**Kick-off: crane-hung vacuum lifter, 1,200 kg**

Stone yards, glass merchants and panel fitters need one suction-cup attachment that grips a sheet lying flat or standing, and carries it by crane without marking a polished face. We plan 200 a year.

- **Load:** 1,200 kg, up to 40 mm thick, gripped within 50 mm of its centre. Full load on sheets from 2.2 x 1.9 m; stripped down, 300 kg on pieces from 1.0 x 0.9 m. Faces may be 5 mm out of flat.
- **Movement:** from flat to upright, locked at both ends; right round in the sheet's plane, locked every 45 degrees, also when upright. If the empty lifter is tilted by hand, 250 N at most.
- **Hanging:** within 3 degrees of level when flat and 10 degrees of plumb when upright.
- **Crane:** a hook up to 50 mm wide and 60 mm deep in section must enter. At most 1,000 mm from load face to top, and 140 kg.
- **Supply:** no mains or air at the hook; 60 picks between charges.
- **Safety:** EN 13155. Grip of at least twice the load in each carrying position; twice the load without lasting bend; a warning before the grip gets too low; release by two separate actions; the load stays held if power fails. State the lower load for building sites, where one vacuum circuit alone must give the full factor.
- **Surroundings:** outdoors and in sawing halls, wet stone dust, 0 to 40 °C.
- **Cost:** 4,000 euros at the works, with no more than 50,000 euros of tools in all.

We are a general metalwork and machine-building firm: welding, machining, sheet work, coating and assembly in house. Outside suppliers cast, forge, mould, extrude, stamp, cut gears, and make springs and circuit boards.

**Design reasoning**

## Upright sets the grip

The load weighs 1,200 x 9.81 = 11.8 kN. Flat, the cups pull straight against it. Upright, they hold by friction, for which I take 0.5; a factor of 2 then needs 47 kN of suction.

A 325 mm cup backed to 270 mm acts over about 293 mm, midway between the backing and the seal. At -72 kPa it holds 4.85 kN. Twelve hold 58 kN: factor 4.9 flat, 2.5 hanging plumb. What is over 2 upright goes to the lean and to the vacuum lost before the warning.

| Question | Taken | Alternative | Why it loses |
|---|---|---|---|
| Cups | twelve of 325 mm | eight of the same, 39 kN | factor 1.6 upright |
| Frame | X of four arms on a square ring, 4.9 m of tube | spine with three cross-beams, 5.7 m | more mass and cost |
| Tilt | plain pin, moved by hand, latched | electric actuator, 27 kN on a 100 mm lever | the cost aim has no room for it and its larger battery |
| Pump, tanks, battery | on the turning frame | on the head above it | needs a rotary union for the vacuum |
| Hook | beside the arms' sweep | above it, 205 + 1,130 mm | breaks the 1,000 mm limit |

The arms stand at 40 degrees to the long side, with cups 366, 708 and 1,050 mm from the hub. The lips span 1,935 x 1,675 mm. Each arm carries two cups and comes off at one ball-lock pin; the four cups left span 886 x 796 mm.

## A hook that the arms must miss

Upright, the arms sweep past the hook, their near face 110 mm from the tilt pin. I put the hook's seat 755 mm above the pin and in line with it, so the arms pass 110 mm from its middle. The bar stands 50 mm on the other side, clear of the control box.

Flat, a load gripped at its centre hangs level, and one 50 mm off it leans atan(50/960) = 3.0 degrees; a seat 25 mm toward the load and 838 mm above its face would make that 5.

The price is lean when upright. A thin load gives atan(205/755) = 15 degrees; with the lifter's own mass counted, a 40 mm one gives about 16, or 17 with its centre 50 mm high. Ten degrees would need the seat 225 - 755 x tan 10° = 92 mm toward the load, where the arms would strike the hook. The leaning cups face partly down, so the weight also pulls them off: at 17 degrees the grip is 29/(11.3 + 0.5 x 3.4) = 2.2 times the load, and 2.0 at the -65 kPa that light the warning lamp. Cups of 300 mm, backed to 240, would give 1.85 and 1.67.

## Holding the two turning axes

**Tilt.** Load and frame pull with 12.9 kN on a lever of about 208 mm: 2.7 kN m. A spring plunger 100 mm from the pin takes 27 kN. Its 24 mm body sees 60 MPa in shear, and its guide about 256 MPa of pressure at the mouth. The 30 mm pin takes up to 27 + 13 = 40 kN through two flanged bronze bushes. A horn on one cheek meets a peg on the bar when flat; a block stops the bar just past upright.

**Rotation.** A load 50 mm off centre gives 590 N m upright, or 5.6 kN on a plunger 105 mm from the hub, in a disc with eight holes. The load also stands 125 mm from the hub's middle: 1.5 kN m. Two 32010 tapered bearings, back to back with pressure centres about 47 mm apart, see some 38 kN on the worse one, against a static rating near 88 kN.

**Lift bar.** Upright, the pull passes 230 mm from the bar at the fork's top. That is 3.0 kN m on 19.9 cm³, 150 MPa in 60 x 60 x 6 tube, or 160 with the direct pull. Twice that stays below 355 MPa; a 5 mm wall would not. With the load 50 mm to one side, a corner sees 19 more: 2 x 179 = 358 MPa, so the wall must grow.

**Arms.** With 0.98 kN a cup, the moment at the socket's mouth is 0.56 kN m: 97 MPa in the 40 mm spigot. The socket sees more at the ring: 1.3 kN m on 9.8 cm³, 134 MPa, or 155 with the load off centre.

## Pieces at 200 lifters a year

Most pieces number 200 to 800 a year, so stock sections, laser blanks and welding keep tool money for the 2,400 cups and saddles.

| Pieces | Material | Process and what it asks |
|---|---|---|
| Ring, sockets, arms, spigots, bar | S355 | sawn tube; straight cuts and mitres, jig-drilled; spigots milled |
| Fork plates, horn cheek, floor plate, index disc | S355 | laser; accurate bores finished afterwards |
| Latch cheek | S690QL | laser, preheated for welding; bore and thread finished afterwards |
| Head plate | S355 | laser, then milled pocket |
| Bail; handle | S355; S235 | bent, one radius each |
| Tilt pin, spindle, latch guides and plungers | 42CrMo4 | turned; guides reamed, plungers and the spindle's seats ground |
| Housing | C45 | turned, both seats ground in one holding |
| Bushes | phosphor bronze | turned |
| Saddles | A380 | die-cast with drafted walls; pin slots milled afterwards |
| Cups | silicone | moulded on the cup plate and keyed through its holes |
| Cup plates | 6061-T6 | laser, milled |
| Manifolds, valve blocks | 6061-T6 | sawn bar, drilled |
| Tanks | S235 | sawn hollow section, welded ends |
| Trays, covers, vent hoods | DC01 | laser, folded; hoods welded at their corners and to the trays |

Steel cup plates would add 23 kg to the estimated 131 and break the mass limit. Each saddle floats 7 mm on a clevis pin over a spring, to settle on uneven faces.

## Two circuits that each balance

Each circuit takes the inner and middle cups of one diagonal and the outer cups of the other. Its six cups centre on the hub without lying in one line, so alone it still pulls in balance.

Air runs through a screen and shut-off valve at the cup, a hose, a self-closing coupler and a manifold, then through a filter, release valve and check valve to one head of a bought twin diaphragm pump. A 2 litre tank joins ahead of the check valve. Vacuum switches run the pump between -72 and -80 kPa; others light a lamp at -65.

The release valves stay put without current. On the pendant, one button grips and two together release, each feeding one pole of the release coils.

A 12 V, 12 Ah battery feeds the 6 A pump through a 10 A breaker. At an assumed 30 s of pumping a pick, 60 picks take 3 Ah. The hoses to the tanks and back manifolds and the battery's main leads are clipped along the ring's inner walls; none crosses the tilt or turning axis.

## Assembly and service

1. Weld and coat the frame, bar, yoke, arms and tanks.
2. Bolt spindle and index disc to the floor plate.
3. Press both outer rings into the bare housing, lay in the lower inner ring and press in the seal. Then press the inner rings onto the spindle one by one, each under a sleeve, and set the nut. No pressing force passes through rollers.
4. Fit the yoke, bar and latches, then tanks, boxes, hoses and leads.
5. Pin on arms and cups; test leakage, alarms, latches and proof load.

Cups come off at a clip and pin, arms at a ball-lock pin. The hub has a grease nipple. The filters are reached with the control cover off.

## Check against the brief

The model that follows still lacks the damped gas spring, thicker bar wall, inlet lid, tilt seals and latch lock named below, and can't be released without them.

| Target | Verdict |
|---|---|
| Twice the grip | flat 4.9 on average, but about 2.5 on an inner cup under a stiff slab, to be tested; upright met by sum on a dry face, 2.2 at friction 0.5 with the lean, and 2.2 x 65/72 = 2.0 even as the lamp lights; missed on a wet one, where friction may be only 0.25 and the factor 14.6/(11.3 + 0.25 x 3.4) = 1.2, so upright loads must be gripped dry until tests on wet stone set their limit; for wet sawing halls, lips with more grip or a lower load must be settled with the buyer |
| Twice the load without lasting bend | arms pass by sum, 2 x 155 = 310 MPa against 355; the bar only with the load on centre, and it needs a thicker wall for 50 mm to one side; the latch cheek's thread sees about 600 MPa of pressure, too much for S355, so the cheek is S690QL, which yields at 690; thread and whole lifter to be tested |
| Thickness 40 mm, 50 mm off centre | each used in a latch load; both together put about 2.8 kN m on the tilt latch, against 2.7, and 600 x 2.8/2.7 = 622 MPa on its thread at twice the load, below 690; to be tested with the proof load |
| Sheet sizes | met: 1,935 x 1,675 mm; stripped 886 x 796 mm, factor 3.0 upright at 300 kg; both still fit with the load 50 mm off centre |
| 5 mm out of flat | 7 mm float; if the slab is stiff, cups on low spots take the load first, so their share must be worked out and the grip tested |
| Tilt and turn, locked | met: 0 and 90 degrees, every 45; room to turn upright beside the crane's own hook block to be tested |
| Hand force 250 N | missed at the handle: an estimated 152 N m is 355 N there, 210 N at the arm ends; a damped gas spring between head and bar must carry about half of that moment, leaving 180 N, and slow the fall, its force, stroke and mounts to be worked out; a full balance would swing the frame up once its arms are off, as they and their cups make about 60 of the 152 N m |
| Lean | flat met: level gripped at the centre, and atan(50/960) = 3.0 degrees 50 mm off it. Upright missed, 15 to 17. For the buyer: that angle, or a lifter about 1,450 mm high with the seat 25 mm toward the load (75/tan 3° + 22)? |
| Hook | met: opening 60 x 78 mm, and 64 mm high across a 50 mm width under the round top |
| Height | met: 982 mm |
| No marks on polished faces | not shown: silicone can leave a film, and trapped dust can scratch; to be tried on polished stone and glass, and the rubber changed if it marks |
| Mass | 131 kg estimated; to be weighed |
| 60 picks | to be tested |
| Warning, release, power failure | provided; when the lamp lights at -65 kPa the upright grip is still 2.0 on a dry face, where 300 mm cups would be down to 1.67; to be tested |
| Dust and weather | screens, filters and hub seal provided; the control box is closed on top, and as the side slots of both boxes could face the sky when turned upright, they stand under hoods that open toward the cups; whether the hooded slots alone carry off the pump's heat and the battery's gas, and the rest, also at 0 and 40 °C, to be tested; the charger's mains inlet has no lid in the model yet and needs one |
| Cost | not costed; pieces and tools must be priced against 4,000 and 50,000 euros before release; stock sections, hand tilt and few tools serve it |

Trade-offs, some still open:

- With no balancer for the load, heavy loads travel as they were picked. The tilt latch is drawn only with the frame held or the load set down; let go upright, the empty frame falls back flat, slowed only once the gas spring is in, and a loaded one falls hard even then. This stays open until a lock against drawing the latch under load is worked out.
- On building sites the upright limit would be 670 kg hanging plumb, and is 600 kg with the lean, since at -65 kPa one circuit alone gives a factor of only about 1.0 at full load. Flat it gives 2.2, enough for 1,200 kg, if the cups share the load evenly. Under a stiff slab, half the cups could put 2 x 1.9 = 3.8 kN of a full load on an inner one that then holds 4.85 x 65/72 = 4.4, a factor of only 1.15, so the upright limit applies flat too until this is tested. With the arms off, one circuit has only two cups, and the limit is 600 x 2/6 = 200 kg, not 300.
- Under a stiff slab an inner cup may take 1.9 kN, an estimate still to be tested.
- The tilt joint is greased but unsealed; against wet stone dust it still needs seals.
- A pendant left on the control box passes the bar by only 9 mm, so it is taken in hand before turning upright.

design.py (build123d, millimetres) builds the pieces and their assembly, and ends with product, the parts list, where each made piece names the folder of its shop programs. Its other words: bodies: what moves as one, the first standing still; joins: how the copies of a body hold; joints: a tree, each at 0 in the pose drawn; after: joints that move first; holds_by: the pair that keeps a setting, or hand, or load; stops: copies that meet at the end of a range; springs: their two ends; cables: drawn only; order: each copy with the way it comes from, and how far; show: about six seconds of the product at work; stands: false if it is held, hung or bolted down; mounted: what a wall, door or bench holds; carries: the load of its use; yearly: how many are made in a year; spec: the ratings, loads, sizes and flows of such a product; tools: tool points with their payload. Part 1 of 3:

FILE: design.py
"""Crane-hung battery vacuum lifter, 1200 kg: twelve cups on an X-frame, tilted and turned by hand."""
from math import cos, radians, sin, tan

from build123d import *


# ---- Frame: a square ring with a socket at each corner
TUBE, TUBE_R, ARM_Z = 50, 6, 70
TUBE_WALL = 4
RING, ARM_ANGLE = 400, 40
FRAME_LOW, FRAME_TOP = ARM_Z - TUBE / 2, ARM_Z + TUBE / 2
SOCKET_START = RING / 2 / cos(radians(ARM_ANGLE))
ARMS = [(ARM_ANGLE, 1), (180 - ARM_ANGLE, -1), (180 + ARM_ANGLE, 1), (360 - ARM_ANGLE, -1)]  # heading, hand
ARM_END, END_CAP_T = 1127, 3
ARM_PIN_R = 482
SOCKET_END = 595
PIN, PIN_HOLE, ARM_PIN_HOLE = 12, 12.5, 12.2  # ISO 2341 clevis pins and ball-lock pins
SPIGOT, SPIGOT_START, SPIGOT_L = 40, 390, 300  # EN 10219 tube: it enters the smallest bore of 50 x 50 x 4, whose seam lies on top
LEAD_IN, PLUG_WELD, PLUG_WELDS = (5, 2.5), 14, (20, 75)  # the spigot's nose, long and deep; holes in the arm's underside
FLOOR_T, FLOOR_CORNER = 10, 10
WAY = 22  # hole for an open grommet
FRONT_WAY_X = 175
TANK_WAY_X, LEAD_WAY_X, CUP_WAY_X, SIDE_WAY_Y, BATTERY_WAY_X = 19, 55, 91, 115, 72  # straight through both walls of the ring
FRONT_CLIP_X, CLIP_X, CLIP_STEM, CLIP_Z, LANE_PITCH, LANE_OUT = 115, 35, 6, 78, 10, 6  # hose clips on the ring's inner walls
GLAND, GLAND_PITCH = 20, 1.5
BOX_LUG, BOX_STUD_X, BOX_STUD_Z, MOUNT_STUD_L = (25, 38, 10), (-112, 112), (58, 122), 16
STUD_FLANGE, STUD_FLANGE_T, STUD_HOLE = 1.5, 1.2, {5: 7.5, 6: 9}  # ISO 13918 PT: the holes clear the flange and its weld

# ---- Handle
HANDLE, HANDLE_WALL, HANDLE_BEND, HANDLE_Z = 25, 2.5, 60, 135
HANDLE_FRONT, HANDLE_HALF, HANDLE_SIDE, HANDLE_BACK, HANDLE_TIP, HANDLE_TIP_ANGLE = 428, 182, 370, 175, 195, 45
HANDLE_CORNERS = [(HANDLE_HALF, -HANDLE_FRONT), (HANDLE_SIDE, -HANDLE_FRONT + (HANDLE_SIDE - HANDLE_HALF) / tan(radians(ARM_ANGLE))),
                  (HANDLE_SIDE, HANDLE_BACK),
                  (HANDLE_SIDE - HANDLE_TIP * sin(radians(HANDLE_TIP_ANGLE)), HANDLE_BACK + HANDLE_TIP * cos(radians(HANDLE_TIP_ANGLE)))]
HANDLE_PATH = [(-x, y) for x, y in reversed(HANDLE_CORNERS)] + HANDLE_CORNERS
POST, POST_H = 20, HANDLE_Z - HANDLE / 2 - FRAME_TOP
POST_FRONT_R = HANDLE_HALF * cos(radians(ARM_ANGLE)) + HANDLE_FRONT * sin(radians(ARM_ANGLE))
POST_BACK_R = (HANDLE_SIDE + HANDLE_BACK) / (cos(radians(ARM_ANGLE)) + sin(radians(ARM_ANGLE)))

# ---- Cups and saddles
CUP, CUP_TOP, CUP_FIRST, CUP_PITCH = 325, 26, 366, 342
CUP_RADII = [CUP_FIRST + k * CUP_PITCH for k in range(3)]
CUP_ROOF, CUP_RIB_Z, CUP_RIBS, CUP_RIB_W, CUP_CHANNELS = 11, 6, (45, 86, 127), 6, 6
PLATE, PLATE_T, SEAT, SEAT_DEPTH = 172, 12, 29, 5
BRIM, BRIM_T, KEY, KEY_R, KEY_COUNT = 270, 3, 14, 110, 12  # the plate's brim backs the skirt, and the rubber locks through its holes
PORT_Y, SCREEN_D = -68, 15
SADDLE, SADDLE_T, RIM_W, RIM_H, DRAFT, ROOT_R = 178, 5, 4, 9, 1.5, 1.2
EAR_IN, EAR_T, EAR_HALF, EAR_TOP, PAD_Y, PAD_W = 25.1, 6.4, 80, 92, 31.6, 24
RIB_X, RIB_T, RIB_TOP, RIB_TOE = 22, 4.5, 84, 70
SADDLE_PCR, SADDLE_ANGLES, SADDLE_PORT, SADDLE_EYE = 72, (45, 90, 135, 225, 315), 22, 32
SADDLE_SCREWS = [(SADDLE_PCR * cos(radians(a)), SADDLE_PCR * sin(radians(a))) for a in SADDLE_ANGLES]
FLOAT, CUP_PIN_PLAY = 7, 0.3
CUP_SPRING = dict(wire=2.5, outer=28, active_coils=3, free_length=30, fitted_length=FRAME_LOW - CUP_TOP + SEAT_DEPTH)  # set down, the lifter settles at mid-float
KNEE, VALVE_SLOPE, LEVER_Z, VALVE_TIP = 17, 45, 24, 72
VALVE_HEX_H = RIM_H + 7  # a spanner takes it above the saddle's rim
G14, G18 = (13.16, 1.337), (9.73, 0.907)  # ISO 228 G1/4 and G1/8: diameter, pitch

# ---- Rotation hub
DISC, DISC_T, DISC_Z, INDEX_R, INDEX_COUNT = 270, 12, FRAME_LOW + FLOOR_T, 105, 8
FLANGE, FLANGE_T, FLANGE_PCR, FLANGE_COUNT, PILOT_HOLE = 115, 13, 45, 6, 60.4
SEAL_BORE, SEAL_W, SEAL_Z = 60, 8, 69.5
BEARING_BORE, BEARING_OD, BEARING_W, BEARING_CUP_W = 50, 80, 20, 15.5  # ISO 355 bearing 32010
BEARING_Z, SHOULDER_W, SHOULDER_BORE = 79, 12, 72
SHOULDER_Z = BEARING_Z + BEARING_W
TAB_Z, TAB_T, SPINDLE_TOP = SHOULDER_Z + SHOULDER_W + BEARING_W, 1.25, 145
JOURNAL, BEARING_SEAT = BEARING_BORE + 0.01, BEARING_OD - 0.02  # k5 and N7
KEYWAY_W, KEYWAY_DEPTH = 6, 3  # for an MB10 tab washer
HOUSING, HOUSING_Z, HOUSING_TOP, HEAD_PCR = 130, 69, 130, 53  # the slotted nut and its tab washer stand clear above the housing
HEAD_SCREWS = [(HEAD_PCR * sin(radians(a)), s * HEAD_PCR * cos(radians(a))) for s in (-1, 1) for a in (-30, 0, 30)]
DOWEL, DOWEL_L, DOWEL_IN = 8, 20, 11

# ---- Head and tilt hinge
HEAD_T, HEAD_W, HEAD_FRONT, HEAD_BACK, NOSE_W, NOSE_Y = 25, 144, 59, 92, 56, 135
HEAD_TOP = HOUSING_TOP + HEAD_T
NUT_POCKET, NUT_POCKET_DEPTH = 78, SPINDLE_TOP - HOUSING_TOP + 1.5
HEAD_SCREW, HEAD_SCREW_L, HEAD_SCREW_HOLE, COUNTERBORE, COUNTERBORE_DEPTH = 12, 35, 13.5, 20, 12.5  # class 12.9, tightened to 120 N m
PIVOT_Z = 205
PIVOT, PIVOT_PLAY = 30, 0.06
CHEEK_X, CHEEK_T, HORN_T, CHEEK_HALF, CHEEK_CROWN = 43.5, 20, 10, 50, 28
HORN_TOP, HORN_W, PEG, PEG_Z, PEG_OUT = 400, 32, 20, 380, 57
OVERRUN = 0.3  # degrees from upright to the stop block; flat, the horn lies on the peg with the plunger before its hole
STOP_W, STOP_T, STOP_Y = 40, 12, 78
PIN_HEAD_AF, PIN_HEAD_H, PIN_SHANK, PIN_THREAD, PIN_THREAD_L = 36, 18, 2 * CHEEK_X + CHEEK_T + HORN_T - 0.4, 20, 30
BOSS, BOSS_L, BOSS_BORE = 50, 80, 36
BUSH_L, BUSH_FLANGE, BUSH_FLANGE_T, BUSH_PRESS = 25, 46, 3, 0.08
BUSH_BORE = PIVOT + 0.06  # it closes to the pivot's size as the bush is pressed in
FORK_T = 12
FORK_TOP, FORK_HEEL, FORK_RIM = 96, 36, 24

# ---- Lift bar
# The bar stands before the tilt pin. Upright, this leaves the hook 110 mm from the arms, the bar 55 mm from the control box,
# and the bail block 151 mm from the handle. On the hook the load hangs level, or 15 degrees off plumb.
BAR, BAR_R, BAR_TOP, BAR_CAP_T = 60, 8, 882, 3
BAR_Y, BAR_WALL, BAR_LOW = -50, 6, 232
BLOCK_L, BAIL, BAIL_TOP = 42, 22, 982
BAIL_Y, BAIL_LEAN = 0, 7  # the hook's seat, over the tilt pin; the bail leans between the pull of a flat and of an upright load
BAIL_R, BAIL_LOW = (BAR + BAIL) / 2, BAR_TOP - BAR

# ---- Latches: a spring plunger in a hexagon guide
# With the rated load upright the tilt latch holds 2.7 kN m, 27 kN on its plunger, and can't be drawn until the load is set down.
# The rotation latch holds the same load 50 mm off centre, 590 N m.
TILT_LATCH_NM, TURN_LATCH_NM = 2700, 590
LATCH_R, LATCH_ANGLE = 100, 120  # the tilt plunger's place about the pin, from +Y
LATCH_FLAT, LATCH_UPRIGHT = ((LATCH_R * cos(radians(a)), LATCH_R * sin(radians(a))) for a in (LATCH_ANGLE, LATCH_ANGLE + 90))
PLUNGER, PLUNGER_PLAY, PLUNGER_OUT, LATCH_HOLE, LATCH_DRILL, STROKE, STEM, COLLAR = 24, 0.05, 12.5, 24.4, 24, 13, 10, 11.5
GUIDE_AF, GUIDE_THREAD, GUIDE_PITCH, STEM_HOLE, SPRING_BORE = 41, 33, 1.5, 10.2, 23.75
GUIDE_HOLE = GUIDE_THREAD + 1  # the turn guide is set over the disc's holes before its nut is tightened
LATCH_SPRING = dict(wire=1.2, outer=15, active_coils=4.5, free_length=31, fitted_length=24)
BALL, BALL_FLAT, BALL_SCREW, BALL_THREAD_L = 40, 18, 8, 14  # DIN 319
TILT_LATCH = dict(guide=52, bore=49, hexagon=(CHEEK_T, CHEEK_T + 8), thread=(0, CHEEK_T))  # lengths from the guide's mouth
TURN_LATCH = dict(guide=110, bore=56, hexagon=(0, HOUSING_TOP - HOUSING_Z), thread=(HOUSING_TOP - HOUSING_Z, 110))

# ---- Reserve tanks and manifolds
TANK_W, TANK_H, TANK_L = 120, 100, 200
TANK_WALL, TANK_END_T, TANK_PORT = 3, 6, (-20, 28)
TANK_X, TANK_Z = RING / 2 + TANK_W / 2, FRAME_LOW + TANK_H / 2
LUG_W, LUG_L, LUG_T, LUG_STUD_Y = 42, 110, 4, 40
MANIFOLD, MANIFOLD_X, MANIFOLD_Z, PORT_PITCH = (30, 20, 80), 290, 92, 22
MANIFOLD_Y, MANIFOLD_STUDS = TANK_L / 2 + MANIFOLD[1] / 2, [(0, -33), (-9, 20)]

# ---- Boxes: width, depth, height, height of the floor
CONTROL_BOX, BATTERY_BOX = (260, 195, 142, 28), (254, 110, 115, 40)
SHEET, SHEET_R, LIP, SEAM = 2, 2, 20, 0.2
COVER_SCREWS, COVER_SCREW_Z = {CONTROL_BOX: (-118, -40, 40, 118), BATTERY_BOX: (-115, 115)}, 9
COVER_HOLE, CLINCH_HOLE = 4.8, 5.4
HEM_SCREWS, HEM_SCREW_DOWN = (-80, 80), 13
PANEL_Z, FASCIA, FASCIA_Z, FASCIA_T = 143, (256, 54), 139, 1
SWITCH_X, METER_X, GAUGE_X, LAMP_X = -104, -68, (-20, 30), 80
SWITCH_CUT, METER_CUT, PANEL_HOLE = (13, 19.2), (27.2, 17.2), 22.4  # IEC 60947-5-1 panel holes
HOOD, HOOD_Z = (70, 103, 24), 8  # over the side vents: width, height, depth, and its open end above the box's floor
SIDE_VENT, SIDE_VENT_Y, SIDE_VENT_Z = (60, 5), -140, (40, 52, 64, 76, 88)
PUMP_Y, PUMP_HEAD_X, PUMP_FEET, PUMP_FOOT_H = -352, 58, [(x, y) for x in (-58, 58) for y in (-19, 19)], 10
PUMP_INLET = (75, 14, 100)
BLOCK, BLOCK_Y, GALLERY_Z, BLOCK_SCREW_X = (100, 25, 50), -277.5, 36, 25  # one valve block for each circuit
BLOCK_X, STATION_X = (CUP_WAY_X + TANK_WAY_X) / 2, (CUP_WAY_X - TANK_WAY_X) / 2
SOLENOID_PORT, SOLENOID_SCREW, SOLENOID_H = 10, 19, 24
BOARD, BOARD_T, BOARD_Z, BOARD_HOLES, STANDOFF_L = (140, 66), 1.6, 125, [(x, y) for x in (-65, 65) for y in (-28, 28)], 10
SOCKETS = dict(battery=(-8, -25), switch=(-34, -25), pump=(18, -25), pendant=(41, -25), meter=(-46, 26), valve_a=(-32, 26), sensor_a=(-16, 26),
               sensor_b=(16, 26), valve_b=(32, 26), lamp=(46, 26), warning_a=(-56, 26), warning_b=(56, 26))
BATTERY, BATTERY_AT, STRAP_W, STRAP_T, STRAP_FOOT, STRAP_SCREW = (151, 98, 95), (22, -55), 20, 1.5, 20, 91
PAD, PAD_GAP, BATTERY_VENT_Z = (20, 60, 6), 4, (20, 92, 104)  # the foam is squeezed by a third
CHARGER, CHARGER_Y, CHARGER_Z, CHARGER_SCREW, INLET = (38, 56, 80), -74, 46, 28, (26, 14)  # IEC 60320 C8 inlet
BREAKER_AT = (-28, 84)
PENDANT, PENDANT_AT, PENDANT_TURN, BUTTONS_X = (195, 65, 46), (64, -332), -4, (-50, 0, 50)
BUTTON_DOWN, MAGNET, MAGNET_T, MAGNETS_X = 5, 25, 5, (-45, 45)  # the buttons lie sunk in their wells; pot magnets in the back

ON = (Align.CENTER, Align.CENTER, Align.MIN)
UNDER = (Align.CENTER, Align.CENTER, Align.MAX)
X, Y, Z = Vector(1, 0, 0), Vector(0, 1, 0), Vector(0, 0, 1)
TAP_DRILL = {3: 2.5, 4: 3.3, 5: 4.2, 6: 5, 10: 8.5, 12: 10.2, G18[0]: 8.8, G14[0]: 11.8, GUIDE_THREAD: GUIDE_THREAD - GUIDE_PITCH}
PITCH = {3: 0.5, 4: 0.7, 5: 0.8, 6: 1, 8: 1.25, 10: 1.5, 12: 1.75, 20: 2.5, G18[0]: G18[1], G14[0]: G14[1], GUIDE_THREAD: GUIDE_PITCH}


# ==== Features that many pieces share
def place(origin, z=Z, x=None):
    return Location(Plane(origin=origin, x_dir=x, z_dir=z))


def rod(d, z0, z1, mode=Mode.ADD):
    with Locations((0, 0, z0)):
        Cylinder(d / 2, z1 - z0, align=ON, mode=mode)


def hexagon(af, z0, z1, mode=Mode.ADD):
    with BuildSketch(Plane.XY.offset(z0)) as flats:
        RegularPolygon(af / 2, 6, major_radius=False)
    extrude(flats.sketch, z1 - z0, mode=mode)


def turned(outline, mode=Mode.ADD):
    """Revolves an outline of (diameter, z) about Z."""
    with BuildSketch(Plane.XZ) as half:
        with BuildLine():
            Polyline(*[(d / 2, z) for d, z in outline], close=True)
        make_face()
    revolve(half.sketch, Axis.Z, mode=mode)


def box_tube(w, h, wall, r, start, end):
    """A hollow section along X."""
    with BuildSketch(Plane.YZ.offset(start)) as section:
        RectangleRounded(w, h, r)
        RectangleRounded(w - 2 * wall, h - 2 * wall, r - wall, mode=Mode.SUBTRACT)
    extrude(section.sketch, end - start)


def hole(at, along, d, depth, **more):
    return dict(at=tuple(at), along=tuple(along), d=d, depth=depth, **more)


def tapped(at, along, size, length, depth=None):
    """A tapped hole: blind if it has a drilled depth of its own."""
    return hole(at, along, TAP_DRILL[size], depth or length + 3 * PITCH[size], tap=size, tap_depth=length if depth else length + 2 * PITCH[size], pitch=PITCH[size])


def drill(holes):
    """Cuts drilled holes with their 118 degree points, and flat counterbores; threads stand at the major diameter."""
    for h in holes:
        d = h.get("ream", h["d"])
        with Locations(place(h["at"], h["along"])):
            rod(d, 0, h["depth"], Mode.SUBTRACT)
            if h.get("angle") != 180:
                with Locations((0, 0, h["depth"])):
                    Cone(d / 2, 0, d / 2 / tan(radians(59)), align=ON, mode=Mode.SUBTRACT)
            if "tap" in h:
                rod(h["tap"], 0, h["tap_depth"], Mode.SUBTRACT)


def circle_of(r, count, first=0):
    return [(r * cos(radians(first + 360 * k / count)), r * sin(radians(first + 360 * k / count))) for k in range(count)]


# ==== Frame
def ring_wall(x):
    return (x, -TUBE / 2, 0)


def ring_holes(ways, clips):
    """Ways through both walls, and holes for hose clips in the inner wall."""
    return [*(hole(ring_wall(x), Y, WAY, TUBE + 1) for x in ways), *(hole((s * clips, TUBE / 2, CLIP_Z - ARM_Z), -Y, CLIP_STEM, TUBE_WALL + 1) for s in (-1, 1))]


FRONT_WAYS = (-CUP_WAY_X, -TANK_WAY_X, TANK_WAY_X, LEAD_WAY_X, CUP_WAY_X)
FRONT_TUBE_HOLES = [*ring_holes(FRONT_WAYS, FRONT_CLIP_X), hole(ring_wall(-FRONT_WAY_X), Y, WAY, TUBE_WALL + 1),
                    hole(ring_wall(FRONT_WAY_X), Y, GLAND - GLAND_PITCH, TUBE_WALL + 5, tap=GLAND, tap_depth=TUBE_WALL + 3, pitch=GLAND_PITCH)]
BACK_TUBE_HOLES = ring_holes([-BATTERY_WAY_X], CLIP_X)
SIDE_TUBE_HOLES = ring_holes([-SIDE_WAY_Y, SIDE_WAY_Y], CLIP_X)


def ring_tube(holes):
    with BuildPart() as tube:
        box_tube(TUBE, TUBE, TUBE_WALL, TUBE_R, -RING / 2 - 1, RING / 2 + 1)
        for s in (-1, 1):
            split(bisect_by=Plane((s * (RING - TUBE) / 2, 0, 0), z_dir=(s, 1, 0)), keep=Keep.BOTTOM)
        drill(holes)
    return tube.part


def make_front_tube():
    return ring_tube(FRONT_TUBE_HOLES)


def make_back_tube():
    return ring_tube(BACK_TUBE_HOLES)


def make_side_tube():
    return ring_tube(SIDE_TUBE_HOLES)


def pin_hole(x, d=PIN_HOLE):
    return hole((x, -TUBE / 2, 0), Y, d, TUBE + 1)


SOCKET_HOLES = [pin_hole(CUP_FIRST - SOCKET_START), pin_hole(ARM_PIN_R - SOCKET_START, ARM_PIN_HOLE)]
ARM_HOLES = [*(pin_hole(r - SOCKET_END) for r in CUP_RADII[1:]), *(hole((x, 0, -TUBE / 2), Z, PLUG_WELD, TUBE_WALL + 1) for x in PLUG_WELDS)]
SPIGOT_DROP = (TUBE - 2 * TUBE_WALL - SPIGOT) / 2  # the spigot lies on the lower wall of socket and arm
SPIGOT_PIN, SPIGOT_SLOT = ARM_PIN_R - SPIGOT_START, 13.4  # the slot is close up and down, and long enough for the weld's tolerance


def make_socket():
    with BuildPart() as socket:
        box_tube(TUBE, TUBE, TUBE_WALL, TUBE_R, -TUBE, SOCKET_END - SOCKET_START)
        split(bisect_by=Plane((0, 0, 0), z_dir=(cos(radians(ARM_ANGLE)), -sin(radians(ARM_ANGLE)), 0)), keep=Keep.TOP)
        drill(SOCKET_HOLES)
    return socket.part


def make_arm():
    with BuildPart() as arm:
        box_tube(TUBE, TUBE, TUBE_WALL, TUBE_R, 0, ARM_END - SOCKET_END)
        drill(ARM_HOLES)
    return arm.part


def make_spigot():
    """Plug-welded in the arm, whose end stops it with the pin's holes in line. Under load it bears on the socket's lower wall
    and on the arm pin, so the room above it lets the arm droop no further than the pin's play: under 1 mm at the outer cup."""
    long, deep = LEAD_IN
    with BuildPart() as spigot:
        box_tube(SPIGOT, SPIGOT, TUBE_WALL, TUBE_R, 0, SPIGOT_L)
        for out in (Y, Z, -Y, -Z):
            split(bisect_by=Plane(X * long + out * SPIGOT / 2, z_dir=out * long - X * deep), keep=Keep.BOTTOM)
        with BuildSketch(Plane.XZ):
            with Locations((SPIGOT_PIN, SPIGOT_DROP)):
                SlotOverall(SPIGOT_SLOT, ARM_PIN_HOLE)
        extrude(amount=SPIGOT, both=True, mode=Mode.SUBTRACT)
    return spigot.part


def make_floor_plate():
    with BuildPart() as plate:
        with BuildSketch() as blank:
            Rectangle(RING - 2 * TUBE, RING - 2 * TUBE)
            chamfer(blank.vertices(), FLOOR_CORNER)  # the corners drain
            Circle(PILOT_HOLE / 2, mode=Mode.SUBTRACT)
            with PolarLocations(FLANGE_PCR, FLANGE_COUNT):
                Circle(11 / 2, mode=Mode.SUBTRACT)
        extrude(amount=FLOOR_T)
    return plate.part


def make_box_lug():
    """Stands on the ring and carries a box's upper stud."""
    with BuildPart() as lug:
        with BuildSketch() as blank:
            Rectangle(*BOX_LUG[:2], align=(Align.CENTER, Align.MIN))
            fillet(blank.vertices().group_by(Axis.Y)[-1], 6)
        extrude(amount=BOX_LUG[2])
    return lug.part


def make_handle():
    with BuildPart() as handle:
        with BuildLine() as path:
            FilletPolyline(*HANDLE_PATH, radius=HANDLE_BEND)
        with BuildSketch(Plane(HANDLE_PATH[0], z_dir=Vector(HANDLE_PATH[1]) - Vector(HANDLE_PATH[0]))):
            Circle(HANDLE / 2)
            Circle(HANDLE / 2 - HANDLE_WALL, mode=Mode.SUBTRACT)
        sweep(path=path.wire())
    return handle.part


def make_post():
    with BuildPart() as post:
        rod(POST, 0, POST_H)
    return post.part


# ==== Cups
def make_cup():
    lip, plate_z, roof = CUP / 2, CUP_TOP - PLATE_T, BRIM / 2 - 2
    with BuildPart() as cup:
        with BuildSketch(Plane.XZ):
            with BuildLine():
                Polyline((roof, CUP_ROOF), (0, CUP_ROOF), (0, plate_z), (BRIM / 2, plate_z), (BRIM / 2, plate_z + BRIM_T), (PLATE / 2, plate_z + BRIM_T),
                         (PLATE / 2, CUP_TOP), (PLATE / 2 + 6, CUP_TOP))
                RadiusArc((PLATE / 2 + 6, CUP_TOP), (lip - 16, 12), 60)  # dome
                Polyline((lip - 16, 12), (lip - 14, 8), (lip, 2), (lip, 0), (lip - 4, 0))  # sealing lip
                RadiusArc((lip - 4, 0), (roof, CUP_ROOF), 160)
            make_face()
        revolve(axis=Axis.Z)
        with PolarLocations(KEY_R, KEY_COUNT):
            rod(KEY, plate_z, plate_z + BRIM_T)
        with BuildSketch(Plane.XY.offset(CUP_RIB_Z)):  # ribs that bear on the load, with air channels
            for r in reversed(CUP_RIBS):
                Circle(r + CUP_RIB_W / 2)
                Circle(r - CUP_RIB_W / 2, mode=Mode.SUBTRACT)
            with PolarLocations(0, CUP_CHANNELS):
                Rectangle(CUP, 8, align=(Align.MIN, Align.CENTER), mode=Mode.SUBTRACT)
        extrude(amount=CUP_ROOF - CUP_RIB_Z)
        with Locations((0, PORT_Y)):
            rod(SCREEN_D, CUP_ROOF, plate_z, Mode.SUBTRACT)
    return cup.part


CUP_PLATE_HOLES = [*(tapped((x, y, PLATE_T), -Z, 6, PLATE_T) for x, y in SADDLE_SCREWS), tapped((0, PORT_Y, PLATE_T), -Z, G14[0], PLATE_T)]


def make_cup_plate():
    with BuildPart() as plate:
        rod(BRIM, 0, BRIM_T)
        rod(PLATE, BRIM_T, PLATE_T)
        rod(SEAT, PLATE_T - SEAT_DEPTH, PLATE_T, Mode.SUBTRACT)
        with PolarLocations(KEY_R, KEY_COUNT):
            rod(KEY, 0, BRIM_T, Mode.SUBTRACT)
        drill(CUP_PLATE_HOLES)
    return plate.part


def float_slot():
    """The slot in which a saddle's ear runs on its pin."""
    with BuildSketch(Plane.XZ) as slot:
        with Locations((0, ARM_Z - CUP_TOP - FLOAT / 2 - (PIN_HOLE - PIN) / 2)):
            SlotCenterToCenter(FLOAT, PIN_HOLE, rotation=90)
    return slot.sketch


def cast_wall(foot, top, z):
    """The section of a drafted wall on the saddle's deck, with its root fillets; foot and top: from side to side."""
    with BuildLine() as outline:
        FilletPolyline((foot[0] - 2, SADDLE_T), (foot[0], SADDLE_T), (top[0], z), radius=ROOT_R)
        Line((top[0], z), (top[1], z))
        FilletPolyline((top[1], z), (foot[1], SADDLE_T), (foot[1] + 2, SADDLE_T), radius=ROOT_R)
        Polyline((foot[1] + 2, SADDLE_T), (foot[1] + 2, SADDLE_T - 1), (foot[0] - 2, SADDLE_T - 1), (foot[0] - 2, SADDLE_T))
    make_face(outline.edges())


def saddle_casting():
    """The saddle without its slots."""
    lean, top, pin_z = tan(radians(DRAFT)), EAR_TOP - CUP_TOP, ARM_Z - CUP_TOP
    rise = top - SADDLE_T
    with BuildPart() as ear:
        with BuildSketch(Plane.YZ):
            cast_wall((EAR_IN, EAR_IN + EAR_T), (EAR_IN + rise * lean * 0.9, EAR_IN + EAR_T - rise * lean * 0.7), top)
        extrude(amount=EAR_HALF, both=True)
        with BuildSketch(Plane.XZ):
            with BuildLine():
                ThreePointArc((-EAR_HALF, SADDLE_T), (0, top), (EAR_HALF, SADDLE_T))
                Line((-EAR_HALF, SADDLE_T), (EAR_HALF, SADDLE_T))
            make_face()
        extrude(amount=-SADDLE / 2, mode=Mode.INTERSECT)
    with BuildPart() as pad:  # round-topped seat for the pin's washer
        with BuildSketch(Plane.XZ.offset(-EAR_IN - 3)):
            with BuildLine():
                foot = PAD_W / 2 + pin_z * lean
                Polyline((PAD_W / 2, pin_z), (foot, SADDLE_T), (-foot, SADDLE_T), (-PAD_W / 2, pin_z))
                ThreePointArc((-PAD_W / 2, pin_z), (0, pin_z + PAD_W / 2), (PAD_W / 2, pin_z))
            make_face()
        extrude(amount=-EAR_T)
        split(bisect_by=Plane((0, PAD_Y, pin_z), z_dir=(0, 1, lean / 2)), keep=Keep.BOTTOM)
    with BuildPart() as rib:
        high = RIB_TOP - CUP_TOP
        with BuildSketch(Plane.YZ):
            Polygon((EAR_IN + 3, SADDLE_T), (RIB_TOE, SADDLE_T), (EAR_IN + EAR_T, high), (EAR_IN + 3, high), align=None)
        extrude(amount=RIB_T, both=True)
        with BuildSketch(Plane.XZ):
            cast_wall((-RIB_T / 2 - 0.5, RIB_T / 2 + 0.5), (0.8 - RIB_T / 2, RIB_T / 2 - 0.8), high)
        extrude(amount=-SADDLE / 2, mode=Mode.INTERSECT)
    with BuildPart() as saddle:
        rim = SADDLE - 2 * RIM_W
        turned([(SADDLE_EYE, 0), (SADDLE, 0), (SADDLE - 0.6, RIM_H - 1), (SADDLE - 2.6, RIM_H), (rim + 1.6, RIM_H), (rim - 1, SADDLE_T), (SADDLE_EYE + 0.6, SADDLE_T)])
        fillet(saddle.edges().filter_by(GeomType.CIRCLE).sort_by(SortBy.RADIUS)[2], ROOT_R)
        with Locations(Rot(0, 0, 0), Rot(0, 0, 180)):
            add(ear.part)
            add(pad.part)
            with Locations((-RIB_X, 0), (RIB_X, 0)):
                add(rib.part)
        for at, d in [*((at, 6.6) for at in SADDLE_SCREWS), ((0, PORT_Y), SADDLE_PORT)]:
            with Locations(at):
                Cone(d / 2, d / 2 + 0.3, SADDLE_T, align=ON, mode=Mode.SUBTRACT)
    return saddle.part


def make_saddle():
    with BuildPart() as saddle:
        add(saddle_casting())
        extrude(float_slot(), PAD_Y + 1, both=True, mode=Mode.SUBTRACT)
    return saddle.part


def coil_spring(spring):
    with BuildPart() as coil:
        rod(spring["outer"], 0, spring["fitted_length"])
        rod(spring["outer"] - 2 * spring["wire"], 0, spring["fitted_length"], Mode.SUBTRACT)
    return coil.part


def make_cup_spring():
    return coil_spring(CUP_SPRING)


# ==== Rotation hub
DISC_HOLES = [*(tapped((x, y, DISC_T), -Z, 10, DISC_T) for x, y in circle_of(FLANGE_PCR, FLANGE_COUNT)),
              *(hole((x, y, DISC_T), -Z, LATCH_DRILL, DISC_T + 2, ream=LATCH_HOLE) for x, y in circle_of(INDEX_R, INDEX_COUNT))]


def make_index_disc():
    with BuildPart() as disc:
        rod(DISC, 0, DISC_T)
        rod(PILOT_HOLE, 0, DISC_T, Mode.SUBTRACT)
        drill(DISC_HOLES)
    return disc.part


SPINDLE_HOLES = [hole((x, y, -FLANGE_T), Z, 11, FLANGE_T + 1) for x, y in circle_of(FLANGE_PCR, FLANGE_COUNT)]
SPINDLE_SHOULDER, SPINDLE_RELIEF, SPINDLE_L = BEARING_Z - FRAME_LOW, TAB_Z - FRAME_LOW - 3, SPINDLE_TOP - FRAME_LOW
RELIEF_W, SPINDLE_NECK, SPINDLE_PITCH = 3.15, 47.6, 1.5


def make_spindle():
    """Z = 0 is the face of the flange that carries the frame."""
    with BuildPart() as spindle:
        turned([(0, -FLANGE_T), (FLANGE - 2, -FLANGE_T), (FLANGE, -FLANGE_T + 1), (FLANGE, -1), (FLANGE - 2, 0), (SEAL_BORE, 0),
                (SEAL_BORE, SPINDLE_SHOULDER - 2), (SEAL_BORE - 1.6, SPINDLE_SHOULDER), (JOURNAL, SPINDLE_SHOULDER), (JOURNAL, SPINDLE_RELIEF),
                (SPINDLE_NECK, SPINDLE_RELIEF), (SPINDLE_NECK, SPINDLE_RELIEF + RELIEF_W), (BEARING_BORE, SPINDLE_RELIEF + RELIEF_W),
                (BEARING_BORE, SPINDLE_L - 1.2), (BEARING_BORE - 2.4, SPINDLE_L), (0, SPINDLE_L)])
        with BuildSketch(Plane.YZ.offset(BEARING_BORE / 2 - KEYWAY_DEPTH)):
            with Locations((0, SPINDLE_L)):
                SlotCenterToCenter(2 * (SPINDLE_L - SPINDLE_RELIEF - RELIEF_W), KEYWAY_W, rotation=90)
        extrude(amount=KEYWAY_DEPTH + 1, mode=Mode.SUBTRACT)
        with PolarLocations(FLANGE_PCR, FLANGE_COUNT):
            rod(11, -FLANGE_T, 0, Mode.SUBTRACT)
    return spindle.part


HOUSING_L, HOUSING_STEP = HOUSING_TOP - HOUSING_Z, SHOULDER_Z - HOUSING_Z
NIPPLE_Z = HOUSING_STEP + SHOULDER_W / 2
HOUSING_HOLES = [*(tapped((x, y, HOUSING_L), -Z, HEAD_SCREW, 26, 32) for x, y in HEAD_SCREWS),
                 *(hole((s * HEAD_PCR, 0, HOUSING_L), -Z, DOWEL - 0.2, DOWEL_IN + 3, ream=DOWEL - 0.02) for s in (-1, 1)),
                 tapped((HOUSING / 2, 0, NIPPLE_Z), -X, 6, 8, (HOUSING - SHOULDER_BORE) / 2 + 1)]


def make_housing():
    with BuildPart() as housing:
        turned([(BEARING_SEAT + 2, 0), (HOUSING - 2, 0), (HOUSING, 1), (HOUSING, HOUSING_L - 1), (HOUSING - 2, HOUSING_L), (BEARING_SEAT + 2, HOUSING_L),
                (BEARING_SEAT, HOUSING_L - 1), (BEARING_SEAT, HOUSING_STEP + SHOULDER_W), (SHOULDER_BORE, HOUSING_STEP + SHOULDER_W),
                (SHOULDER_BORE, HOUSING_STEP), (BEARING_SEAT, HOUSING_STEP), (BEARING_SEAT, 1)])
        drill(HOUSING_HOLES)
    return housing.part


# ==== Head
HEAD_PLATE_HOLES = [*(hole((x, y, HEAD_T), -Z, HEAD_SCREW_HOLE, HEAD_T + 1) for x, y in HEAD_SCREWS),
                    *(hole((x, y, HEAD_T), -Z, COUNTERBORE, COUNTERBORE_DEPTH, angle=180) for x, y in HEAD_SCREWS),
                    hole((0, -INDEX_R, HEAD_T), -Z, GUIDE_HOLE, HEAD_T + 1)]
HEAD_DOWEL_HOLES = [hole((s * HEAD_PCR, 0, 0), Z, DOWEL, DOWEL_L - DOWEL_IN + 2, ream=DOWEL + 0.2) for s in (-1, 1)]


def make_head_plate():
    """Its nose passes beside the fork plate's quadrant, and its pocket covers the slotted nut."""
    with BuildPart() as plate:
        with BuildSketch() as blank:
            side = [(NOSE_W / 2, -NOSE_Y), (NOSE_W / 2, -HEAD_FRONT), (HEAD_W / 2, -HEAD_FRONT), (HEAD_W / 2, HEAD_BACK)]
            Polygon(*side, *[(-x, y) for x, y in reversed(side)], align=None)
            fillet(blank.vertices().filter_by(lambda v: v.Y != -HEAD_FRONT), 16)
            fillet(blank.vertices().filter_by(lambda v: v.Y == -HEAD_FRONT), 5)
        extrude(amount=HEAD_T)
        rod(NUT_POCKET, 0, NUT_POCKET_DEPTH, Mode.SUBTRACT)
        drill(HEAD_PLATE_HOLES + HEAD_DOWEL_HOLES)
    return plate.part


LATCH_CHEEK_HOLES = [tapped((*LATCH_FLAT, CHEEK_T), -Z, GUIDE_THREAD, CHEEK_T)]


def cheek(t, top, radius, holes=()):
    """A cheek about the tilt axis; top: its corners above the pivot, from back to front."""
    foot = HEAD_TOP - PIVOT_Z
    with BuildPart() as plate:
        with BuildSketch() as blank:
            Polygon((-CHEEK_HALF, foot), (CHEEK_HALF, foot), (CHEEK_HALF, 10), *top, align=None)
            fillet(blank.vertices().filter_by(lambda v: v.Y > foot + 1), radius)
            Circle(PIVOT / 2, mode=Mode.SUBTRACT)
        extrude(amount=t)
        drill(holes)
    return plate.part


def make_latch_cheek():
    y, z = LATCH_FLAT
    return cheek(CHEEK_T, [(y + CHEEK_CROWN / 2, z + CHEEK_CROWN), (y - CHEEK_CROWN, z + CHEEK_CROWN), (y - CHEEK_CROWN, z - CHEEK_CROWN)], 24, LATCH_CHEEK_HOLES)


def make_horn_cheek():
    """Its horn stops the bar's peg when the frame is flat."""
    face, root, top = BAR_Y - PEG / 2, PEG_Z - PIVOT_Z - PEG, HORN_TOP - PIVOT_Z
    return cheek(HORN_T, [(face, root), (face, top), (face - HORN_W, top), (face - HORN_W, root - HORN_W)], 12)


STOP_H = round(PIVOT_Z - BAR_Y - BAR / 2 - HEAD_TOP - (STOP_Y + STOP_T / 2) * tan(radians(OVERRUN)), 1)


def make_stop_block():
    with BuildPart() as block:
        Box(STOP_W, STOP_T, STOP_H, align=ON)
    return block.part


def make_tilt_pin():
    """Z = 0 is the face of the head."""
    shank, end, corner = PIVOT - PIVOT_PLAY, PIN_SHANK + PIN_THREAD_L, PIN_HEAD_AF * 1.2
    with BuildPart() as pin:
        hexagon(PIN_HEAD_AF, -PIN_HEAD_H, end)
        turned([(0, -PIN_HEAD_H), (corner - 8, -PIN_HEAD_H), (corner, -PIN_HEAD_H + 4), (corner, 0), (shank, 0), (shank, PIN_SHANK - 1), (shank - 2, PIN_SHANK),
                (PIN_THREAD - 3.6, PIN_SHANK), (PIN_THREAD - 3.6, PIN_SHANK + RELIEF_W), (PIN_THREAD, PIN_SHANK + RELIEF_W), (PIN_THREAD, end - 2),
                (PIN_THREAD - 4, end), (0, end)], Mode.INTERSECT)
    return pin.part


# ==== Latches: Z = 0 is the guide's mouth, the ball is at +Z
GUIDE_NECK, GUIDE_RELIEF = 30.8, 2.5
SLEEVE = 29


def guide_slide(latch):
    """Length of the reamed part of a guide's bore."""
    return latch["bore"] - LATCH_SPRING["fitted_length"] + STROKE + 4


def guide(latch):
    (h0, h1), (t0, t1) = latch["hexagon"], latch["thread"]
    shoulder, tip, way = (t1, t0, -1) if t0 == 0 else (t0, t1, 1)
    with BuildPart() as body:
        hexagon(GUIDE_AF, h0, h1)
        if t0 == 0:
            rod(SLEEVE, h1, latch["guide"])
        neck = shoulder + way * GUIDE_RELIEF
        turned([(0, shoulder), (GUIDE_NECK, shoulder), (GUIDE_NECK, neck), (GUIDE_THREAD, neck), (GUIDE_THREAD, tip - way), (GUIDE_THREAD - 2, tip), (0, tip)])
        rod(PLUNGER, 0, guide_slide(latch), Mode.SUBTRACT)
        rod(SPRING_BORE, 0, latch["bore"], Mode.SUBTRACT)
        rod(STEM_HOLE, 0, latch["guide"], Mode.SUBTRACT)
    return body.part


def plunger_outline(latch):
    """Nose, body, stop collar, stem, and M8 for the ball."""
    d, tip, back, end = PLUNGER - PLUNGER_PLAY, -PLUNGER_OUT, latch["bore"] - LATCH_SPRING["fitted_length"], latch["guide"]
    stop = latch["bore"] - STROKE
    return [(0, tip), (d - 2, tip), (d, tip + 1), (d, back), (COLLAR + 1.2, back), (COLLAR, back + 0.6), (COLLAR, stop), (STEM, stop), (STEM, end), (6.2, end), (6.2, end + 2),
            (BALL_SCREW, end + 2), (BALL_SCREW, end + BALL_THREAD_L - 1), (BALL_SCREW - 2, end + BALL_THREAD_L), (0, end + BALL_THREAD_L)]


def plunger(latch):
    with BuildPart() as pin:
        turned(plunger_outline(latch))
    return pin.part


def make_tilt_guide():
    return guide(TILT_LATCH)


def make_turn_guide():
    return guide(TURN_LATCH)


def make_tilt_plunger():
    return plunger(TILT_LATCH)


def make_turn_plunger():
    return plunger(TURN_LATCH)


def make_latch_spring():
    return coil_spring(LATCH_SPRING)


# ==== Lift bar
BAR_HOLES = [hole((PEG_Z - BAR_LOW, -BAR / 2, 0), Y, PEG + 0.25, BAR + 1),
             hole((PIVOT_Z + LATCH_FLAT[1] - BAR_LOW, BAR / 2, 0), -Y, 25, BAR_WALL + 1)]  # for the fork's reamer to run out
BAIL_BLOCK_HOLES = [hole((BLOCK_L / 2, 0, -BAR / 2), Z, 5, BAR_WALL + 1)]  # vent for welding
FORK_HOLES = [hole((x, y, FORK_T), -Z, LATCH_DRILL, FORK_T + 2, ream=LATCH_HOLE) for x, y in (LATCH_FLAT, LATCH_UPRIGHT)]


def make_lift_bar():
    with BuildPart() as bar:
        box_tube(BAR, BAR, BAR_WALL, BAR_R, 0, BAR_TOP - BAR_CAP_T - BAR_LOW)
        drill(BAR_HOLES)
    return bar.part


def make_bail_block():
    with BuildPart() as block:
        box_tube(BAR, BAR, BAR_WALL, BAR_R, 0, BLOCK_L)
        drill(BAIL_BLOCK_HOLES)
    return block.part


def make_bar_cap():
    with BuildPart() as cap:
        with BuildSketch():
            RectangleRounded(BAR - 4, BAR - 4, BAR_R - 2)
        extrude(amount=BAR_CAP_T)
    return cap.part


BAIL_LEG = round((BAIL_TOP - BAIL / 2 - BAIL_LOW) / cos(radians(BAIL_LEAN)) - BAIL_R)


def make_bail():
    with BuildPart() as bail:
        with BuildLine(Plane.XZ) as path:
            Line((-BAIL_R, 0), (-BAIL_R, BAIL_LEG))
            ThreePointArc((-BAIL_R, BAIL_LEG), (0, BAIL_LEG + BAIL_R), (BAIL_R, BAIL_LEG))
            Line((BAIL_R, BAIL_LEG), (BAIL_R, 0))
        with BuildSketch():
            with Locations((-BAIL_R, 0)):
                Circle(BAIL / 2)
        sweep(path=path.wire())
    return bail.part


def make_peg():
    with BuildPart() as peg:
        rod(PEG, 0, BAR / 2 + PEG_OUT)
    return peg.part


FORK_BACK = [(-FORK_HEEL, -FORK_HEEL), (FORK_HEEL, -FORK_HEEL), (FORK_HEEL, FORK_HEEL / 2), (BAR_Y + BAR / 2, FORK_TOP)]


def fork(blank, holes=()):
    """Rounds a fork plate's heel and corners, and opens it for the boss."""
    with BuildPart() as plate:
        with BuildSketch() as outline:
            add(blank)
            fillet(outline.vertices().filter_by(lambda v: (v.X, v.Y) != FORK_BACK[1]), 10)
            fillet(outline.vertices().filter_by(lambda v: (v.X, v.Y) == FORK_BACK[1]), 30)
            Circle(BOSS / 2 + 0.2, mode=Mode.SUBTRACT)
        extrude(amount=FORK_T)
        drill(holes)
    return plate.part


def make_fork_plate():
    """A quadrant about the tilt axis, with a latch hole for flat and one for upright."""
    rim, back = LATCH_R + FORK_RIM, LATCH_UPRIGHT[0] + FORK_RIM - 2
    top, toe = ((rim * cos(radians(a)), rim * sin(radians(a))) for a in (LATCH_ANGLE - 4, LATCH_ANGLE + 97))
    with BuildSketch() as blank:
        with BuildLine():
            Polyline(toe, (back, toe[1]), (back, -FORK_HEEL), *FORK_BACK[1:], top)
            RadiusArc(toe, top, rim)
        make_face()
    return fork(blank.sketch, FORK_HOLES)


def make_plain_fork_plate():
    """It has no quadrant, which leaves a hand room at the rotation latch."""
    front = BAR_Y - BAR / 2
    with BuildSketch() as blank:
        Polygon(*FORK_BACK, (front, FORK_TOP), (front, FORK_HEEL / 2), align=None)
    return fork(blank.sketch)


def make_pivot_boss():
    with BuildPart() as boss:
        turned([(BOSS_BORE + 2, 0), (BOSS - 2, 0), (BOSS, 1), (BOSS, BOSS_L - 1), (BOSS - 2, BOSS_L), (BOSS_BORE + 2, BOSS_L), (BOSS_BORE, BOSS_L - 1), (BOSS_BORE, 1)])
    return boss.part


def make_bush():
    """Z = 0 is the face of the flange that seats on the boss."""
    seat = BOSS_BORE + BUSH_PRESS
    with BuildPart() as bush:
        turned([(BUSH_BORE, -BUSH_FLANGE_T), (BUSH_FLANGE, -BUSH_FLANGE_T), (BUSH_FLANGE, 0), (seat, 0), (seat, BUSH_L - 1.5), (seat - 1, BUSH_L),
                (BUSH_BORE + 1, BUSH_L), (BUSH_BORE, BUSH_L - 0.5)])
    return bush.part


# ==== Tanks, manifolds and valve block
TANK_END_HOLES = [tapped((*TANK_PORT, TANK_END_T), -Z, G18[0], TANK_END_T)]


def make_tank_shell():
    with BuildPart() as shell:
        box_tube(TANK_W, TANK_H, TANK_WALL, TUBE_R, TANK_END_T - TANK_L / 2, TANK_L / 2 - TANK_END_T)
    return shell.part


def make_tank_end():
    with BuildPart() as end:
        with BuildSketch():
            RectangleRounded(TANK_W, TANK_H, TUBE_R)
        extrude(amount=TANK_END_T)
        drill(TANK_END_HOLES)
    return end.part


def make_tank_lug():
    with BuildPart() as lug:
        with BuildSketch() as blank:
            Rectangle(LUG_W, LUG_L, align=(Align.MAX, Align.CENTER))
            fillet(blank.vertices().group_by(Axis.X)[0], 6)
            with Locations((-TUBE / 2, -LUG_STUD_Y), (-TUBE / 2, LUG_STUD_Y)):
                Circle(STUD_HOLE[6] / 2, mode=Mode.SUBTRACT)
        extrude(amount=LUG_T)
    return lug.part


def port(at, along, depth=11):
    return tapped(at, along, G18[0], 7.5, depth)


MANIFOLD_HOLES = [port((0, 0, MANIFOLD[2] / 2), -Z), hole((0, 0, MANIFOLD[2] / 2), -Z, 7, MANIFOLD[2] / 2 + PORT_PITCH),
                  *(port((MANIFOLD[0] / 2, 0, k * PORT_PITCH), -X, 13) for k in (-1, 0, 1)),
                  *(port((-MANIFOLD[0] / 2, 0, k * PORT_PITCH), X, 13) for k in (-1, 0)),
                  *(hole((x, -MANIFOLD[1] / 2, z), Y, STUD_HOLE[5], MANIFOLD[1] + 1) for x, z in MANIFOLD_STUDS)]


def make_manifold():
    with BuildPart() as block:
        Box(*MANIFOLD)
        drill(MANIFOLD_HOLES)
    return block.part


def gallery_holes(s):
    """Half a valve block: the reserve's gallery or the cups'. It has a port in each face but the bottom, and leads to one side of the release valve."""
    length, depth, height = BLOCK
    x = s * STATION_X
    return [port((x, -depth / 2, GALLERY_Z), Y, 12), port((x, depth / 2, GALLERY_Z), -Y, 12), port((x, 0, height), -Z),
            port((s * length / 2, 0, GALLERY_Z), -s * X), hole((s * length / 2, 0, GALLERY_Z), -s * X, 6, length / 2 - SOLENOID_PORT + 2),
            hole((s * SOLENOID_PORT, 0, height), -Z, 4, height - GALLERY_Z),
            tapped((s * SOLENOID_SCREW, 0, height), -Z, 3, 7, 8.5), tapped((s * BLOCK_SCREW_X, 0, 0), Z, 5, 12, 15)]


VALVE_BLOCK_HOLES = gallery_holes(-1) + gallery_holes(1)
BLOCK_SCREWS = [(s * BLOCK_X + k * BLOCK_SCREW_X, BLOCK_Y) for s in (1, -1) for k in (1, -1)]


def make_valve_block():
    with BuildPart() as block:
        Box(*BLOCK, align=ON)
        drill(VALVE_BLOCK_HOLES)
    return block.part


# ==== Boxes: the origin is the middle of the bottom edge at the ring, and the box reaches toward -Y
BEND = SHEET + SHEET_R


def folded(plane, corners, t, r):
    """The section of a folded sheet, from the corners of its middle line."""
    with BuildSketch(plane) as section:
        with BuildLine():
            FilletPolyline(*corners, radius=r + t / 2)
            offset(amount=t / 2, kind=Kind.INTERSECTION)
        make_face()
        for end, before in ((corners[0], corners[1]), (corners[-1], corners[-2])):
            with Locations(Location(end, (Vector(end) - Vector(before)).get_signed_angle(X))):
                Rectangle(t, t + 0.2, align=(Align.MIN, Align.CENTER), mode=Mode.SUBTRACT)
    return section.sketch


def clinch_holes(box):
    _, depth, height, _ = box
    return [*(hole((x, SHEET - depth, COVER_SCREW_Z), Y, CLINCH_HOLE, SHEET + 1) for x in COVER_SCREWS[box]),
            *(hole((x, 0, height - HEM_SCREW_DOWN), -Y, CLINCH_HOLE, SHEET + 1) for x in HEM_SCREWS)]


def tray(box, ways):
    """Floor, wall, two ends and a lip; the open reliefs at the corners drain it."""
    # the ends are welded to the wall, and the beads are left out
    width, depth, height, low = box
    t, front, shoulder = SHEET, SHEET - depth, BEND + SHEET
    with BuildPart() as pan:
        extrude(folded(Plane.YZ, [(-t / 2, shoulder), (-t / 2, t / 2), (front + t / 2, t / 2), (front + t / 2, LIP)], t, SHEET_R), width / 2 - BEND, both=True)
        side = (width - t) / 2
        extrude(folded(Plane.XZ.offset(BEND), [(-side, shoulder), (-side, t / 2), (side, t / 2), (side, shoulder)], t, SHEET_R), -front - 2 * BEND, dir=-Y)
        with BuildSketch(Plane.XZ):
            with Locations((0, shoulder)):
                Rectangle(width, height - BEND - shoulder, align=(Align.CENTER, Align.MIN))
            with Locations(*[(x, z - low) for x in BOX_STUD_X for z in BOX_STUD_Z]):
                Circle(STUD_HOLE[6] / 2, mode=Mode.SUBTRACT)
            with Locations(*[(x, ARM_Z - low) for x in ways]):
                Circle(WAY / 2, mode=Mode.SUBTRACT)
        extrude(amount=t)
        for x in (-width / 2, width / 2 - t):
            with BuildSketch(Plane.YZ.offset(x)) as end:
                Polygon((front + SEAM, shoulder), (-t - SEAM, shoulder), (-t - SEAM, height - t), (front + SEAM, height - t), align=None)
                fillet(end.vertices().group_by(Axis.Y)[-1], 3)
            extrude(amount=t)
    return pan.part

CONTROL_TRAY_HOLES = clinch_holes(CONTROL_BOX) + [hole((x, 0, BOARD_Z - CONTROL_BOX[3] + z), -Y, 4.2, SHEET + 1) for x, z in BOARD_HOLES]
BATTERY_TRAY_HOLES = clinch_holes(BATTERY_BOX) + [hole((BATTERY_AT[0] + s * STRAP_SCREW, BATTERY_AT[1], 0), Z, CLINCH_HOLE, SHEET + 1) for s in (-1, 1)]


def make_control_tray():
    with BuildPart() as pan:
        add(tray(CONTROL_BOX, FRONT_WAYS))
        with BuildSketch():
            with Locations(*[(x, PUMP_Y + RING / 2 + y) for x, y in PUMP_FEET]):
                Circle(4.5 / 2)
            with Locations(*[(x, y + RING / 2) for x, y in BLOCK_SCREWS]):
                Circle(5.5 / 2)
        extrude(amount=SHEET, mode=Mode.SUBTRACT)
        with BuildSketch(Plane.YZ):  # vents for the pump
            with Locations(*[(SIDE_VENT_Y, z) for z in SIDE_VENT_Z]):
                SlotOverall(*SIDE_VENT)
        extrude(amount=CONTROL_BOX[0], both=True, mode=Mode.SUBTRACT)
        drill(CONTROL_TRAY_HOLES)
    return pan.part


def make_battery_tray():
    with BuildPart() as pan:
        add(tray(BATTERY_BOX, [-BATTERY_WAY_X]))
        with BuildSketch(Plane.YZ):
            with Locations((CHARGER_Y, CHARGER_Z)):
                RectangleRounded(*INLET, 3)
                with Locations((0, -CHARGER_SCREW), (0, CHARGER_SCREW)):
                    Circle(4.5 / 2)
            with Locations(BREAKER_AT):
                Circle(10.4 / 2)
        extrude(amount=-BATTERY_BOX[0], mode=Mode.SUBTRACT)
        with BuildSketch(Plane.YZ):  # vents for the battery's gas and the charger's heat
            with Locations(*[(BATTERY_AT[1], z) for z in BATTERY_VENT_Z]):
                SlotOverall(*SIDE_VENT)
        extrude(amount=BATTERY_BOX[0], mode=Mode.SUBTRACT)
        drill(BATTERY_TRAY_HOLES)
    return pan.part


def cover_holes(box):
    _, depth, height, _ = box
    return [hole((x, SHEET, height - HEM_SCREW_DOWN), -Y, COVER_HOLE, SHEET + 1) for x in HEM_SCREWS]


def cover(box):
    """Front, top and a hem behind the tray's wall."""
    width, depth, height, _ = box
    t = SHEET
    with BuildPart() as lid:
        extrude(folded(Plane.YZ, [(t / 2 - depth, 0), (t / 2 - depth, height - t / 2), (t / 2, height - t / 2), (t / 2, height - LIP)], t, SHEET_R), width / 2, both=True)
        with BuildSketch(Plane.XZ.offset(depth)):
            with Locations(*[(x, COVER_SCREW_Z) for x in COVER_SCREWS[box]]):
                Circle(COVER_HOLE / 2)
        extrude(amount=-t, mode=Mode.SUBTRACT)
        drill(cover_holes(box))
    return lid.part


def panel_cuts(plane, more=0):
    """Openings for switch, meter, gauges and lamp, along the plane's X."""
    with BuildSketch(plane) as cuts:
        with Locations((SWITCH_X, 0)):
            Rectangle(SWITCH_CUT[0], SWITCH_CUT[1] + more)
        with Locations((METER_X, 0)):
            Rectangle(METER_CUT[0], METER_CUT[1] + more)
        with Locations(*[(x, 0) for x in (*GAUGE_X, LAMP_X)]):
            Circle(PANEL_HOLE / 2)
    return cuts.sketch


def make_control_cover():
    _, depth, _, low = CONTROL_BOX
    with BuildPart() as lid:
        add(cover(CONTROL_BOX))
        extrude(panel_cuts(Plane((0, -depth, PANEL_Z - low), X, -Y)), SHEET, dir=Y, mode=Mode.SUBTRACT)
    return lid.part


def make_battery_cover():
    return cover(BATTERY_BOX)


def make_vent_hood():
    """Z = 0 lies on a box's end; the side at Y = 0 is open, toward the cups."""
    width, high, out = HOOD
    blocks = []
    for t in (0, SHEET):
        with BuildPart() as block:
            Box(width - 2 * t, high - t, out - t, align=(Align.CENTER, Align.MIN, Align.MIN))
            fillet(block.edges().group_by(Axis.Z)[-1].sort_by(Axis.Y)[1:], BEND - t)
        blocks.append(block.part)
    with BuildPart() as hood:
        add(blocks[0])
        add(blocks[1], mode=Mode.SUBTRACT)
    return hood.part


def make_fascia():
    with BuildPart() as fascia:
        with BuildSketch():
            RectangleRounded(*FASCIA, 2)
        extrude(amount=FASCIA_T)
        extrude(panel_cuts(Plane((0, PANEL_Z - FASCIA_Z, 0)), 1.2), FASCIA_T, dir=Z, mode=Mode.SUBTRACT)
    return fascia.part


STRAP_LEG, STRAP_TOP = BATTERY[0] / 2 + PAD_GAP + STRAP_T / 2, BATTERY[2] + PAD_GAP + STRAP_T / 2


def make_battery_strap():
    t, toe = STRAP_T, STRAP_LEG + STRAP_FOOT - STRAP_T / 2
    with BuildPart() as strap:
        extrude(folded(Plane.XZ, [(-toe, t / 2), (-STRAP_LEG, t / 2), (-STRAP_LEG, STRAP_TOP), (STRAP_LEG, STRAP_TOP), (STRAP_LEG, t / 2), (toe, t / 2)], t, t),
                STRAP_W / 2, both=True)
        with Locations((-STRAP_SCREW, 0), (STRAP_SCREW, 0)):
            rod(COVER_HOLE, 0, t, Mode.SUBTRACT)
    return strap.part


def make_relay_board():
    with BuildPart() as board:
        with BuildSketch():
            Rectangle(*BOARD)
            with Locations(*BOARD_HOLES):
                Circle(3.2 / 2, mode=Mode.SUBTRACT)
        extrude(amount=BOARD_T)
    return board.part


# ==== Standard parts
def make_cap_screw(d, length):
    """ISO 4762."""
    head, key = {3: (5.5, 2.5), 6: (10, 5), 10: (16, 8), 12: (18, 10)}[d]
    with BuildPart() as screw:
        turned([(0, -length), (0.85 * d, -length), (d, 0.06 * d - length), (d, 0), (head, 0), (head, 0.9 * d), (head - 0.18 * d, d), (0, d)])
        hexagon(key, 0.45 * d, d, Mode.SUBTRACT)
    return screw.part


def make_button_screw(d, length):
    """ISO 7380."""
    head, high, key = {3: (5.7, 1.65, 2), 4: (7.6, 2.2, 2.5), 5: (9.5, 2.75, 3)}[d]
    with BuildPart() as screw:
        turned([(0, -length), (0.8 * d, -length), (d, 0.1 * d - length), (d, 0), (head, 0), (head, 0.15 * high), (0.9 * head, 0.4 * high), (key * 1.2, high), (0, high)])
        hexagon(key, 0.35 * high, high, Mode.SUBTRACT)
    return screw.part


def make_nut(d, af, high, collar=0):
    with BuildPart() as nut:
        hexagon(af, 0, high)
        edge = min(0.062 * af, high / 3)
        turned([(0, 0), (af, 0), (1.16 * af, edge), (1.16 * af, high - edge), (af, high), (0, high)], Mode.INTERSECT)
        if collar:
            turned([(0, high), (0.94 * af, high), (0.8 * af, high + collar), (0, high + collar)])
        rod(d, 0, high + collar, Mode.SUBTRACT)
    return nut.part


def make_flange_nut(d, af, flange, high):
    """DIN 6926, with a nylon insert."""
    with BuildPart() as nut:
        hexagon(af, 0, high - 2)
        turned([(0, 0), (flange, 0), (flange, 1), (0.94 * af, 2), (0.94 * af, high - 2), (0.8 * af, high), (0, high)])
        rod(d, 0, high, Mode.SUBTRACT)
    return nut.part


def make_ring(bore, outside, high):
    """A washer or a standoff."""
    with BuildPart() as ring:
        rod(outside, 0, high)
        rod(bore, 0, high, Mode.SUBTRACT)
    return ring.part


def make_clinch_nut():
    with BuildPart() as nut:
        turned([(4, -0.9), (CLINCH_HOLE, -0.9), (CLINCH_HOLE, 0), (7.9, 0), (7.9, 2), (4, 2)])
    return nut.part


def make_gland():
    """EN 62444, drawn shut on the pendant's cable."""
    with BuildPart() as gland:
        turned([(0, -8), (GLAND, -8), (GLAND, 9), (23, 9), (23, 19), (16, 24), (0, 24)])
        hexagon(24, 0, 5)
        hexagon(24, 9, 17)
        rod(7, -8, 24, Mode.SUBTRACT)
    return gland.part
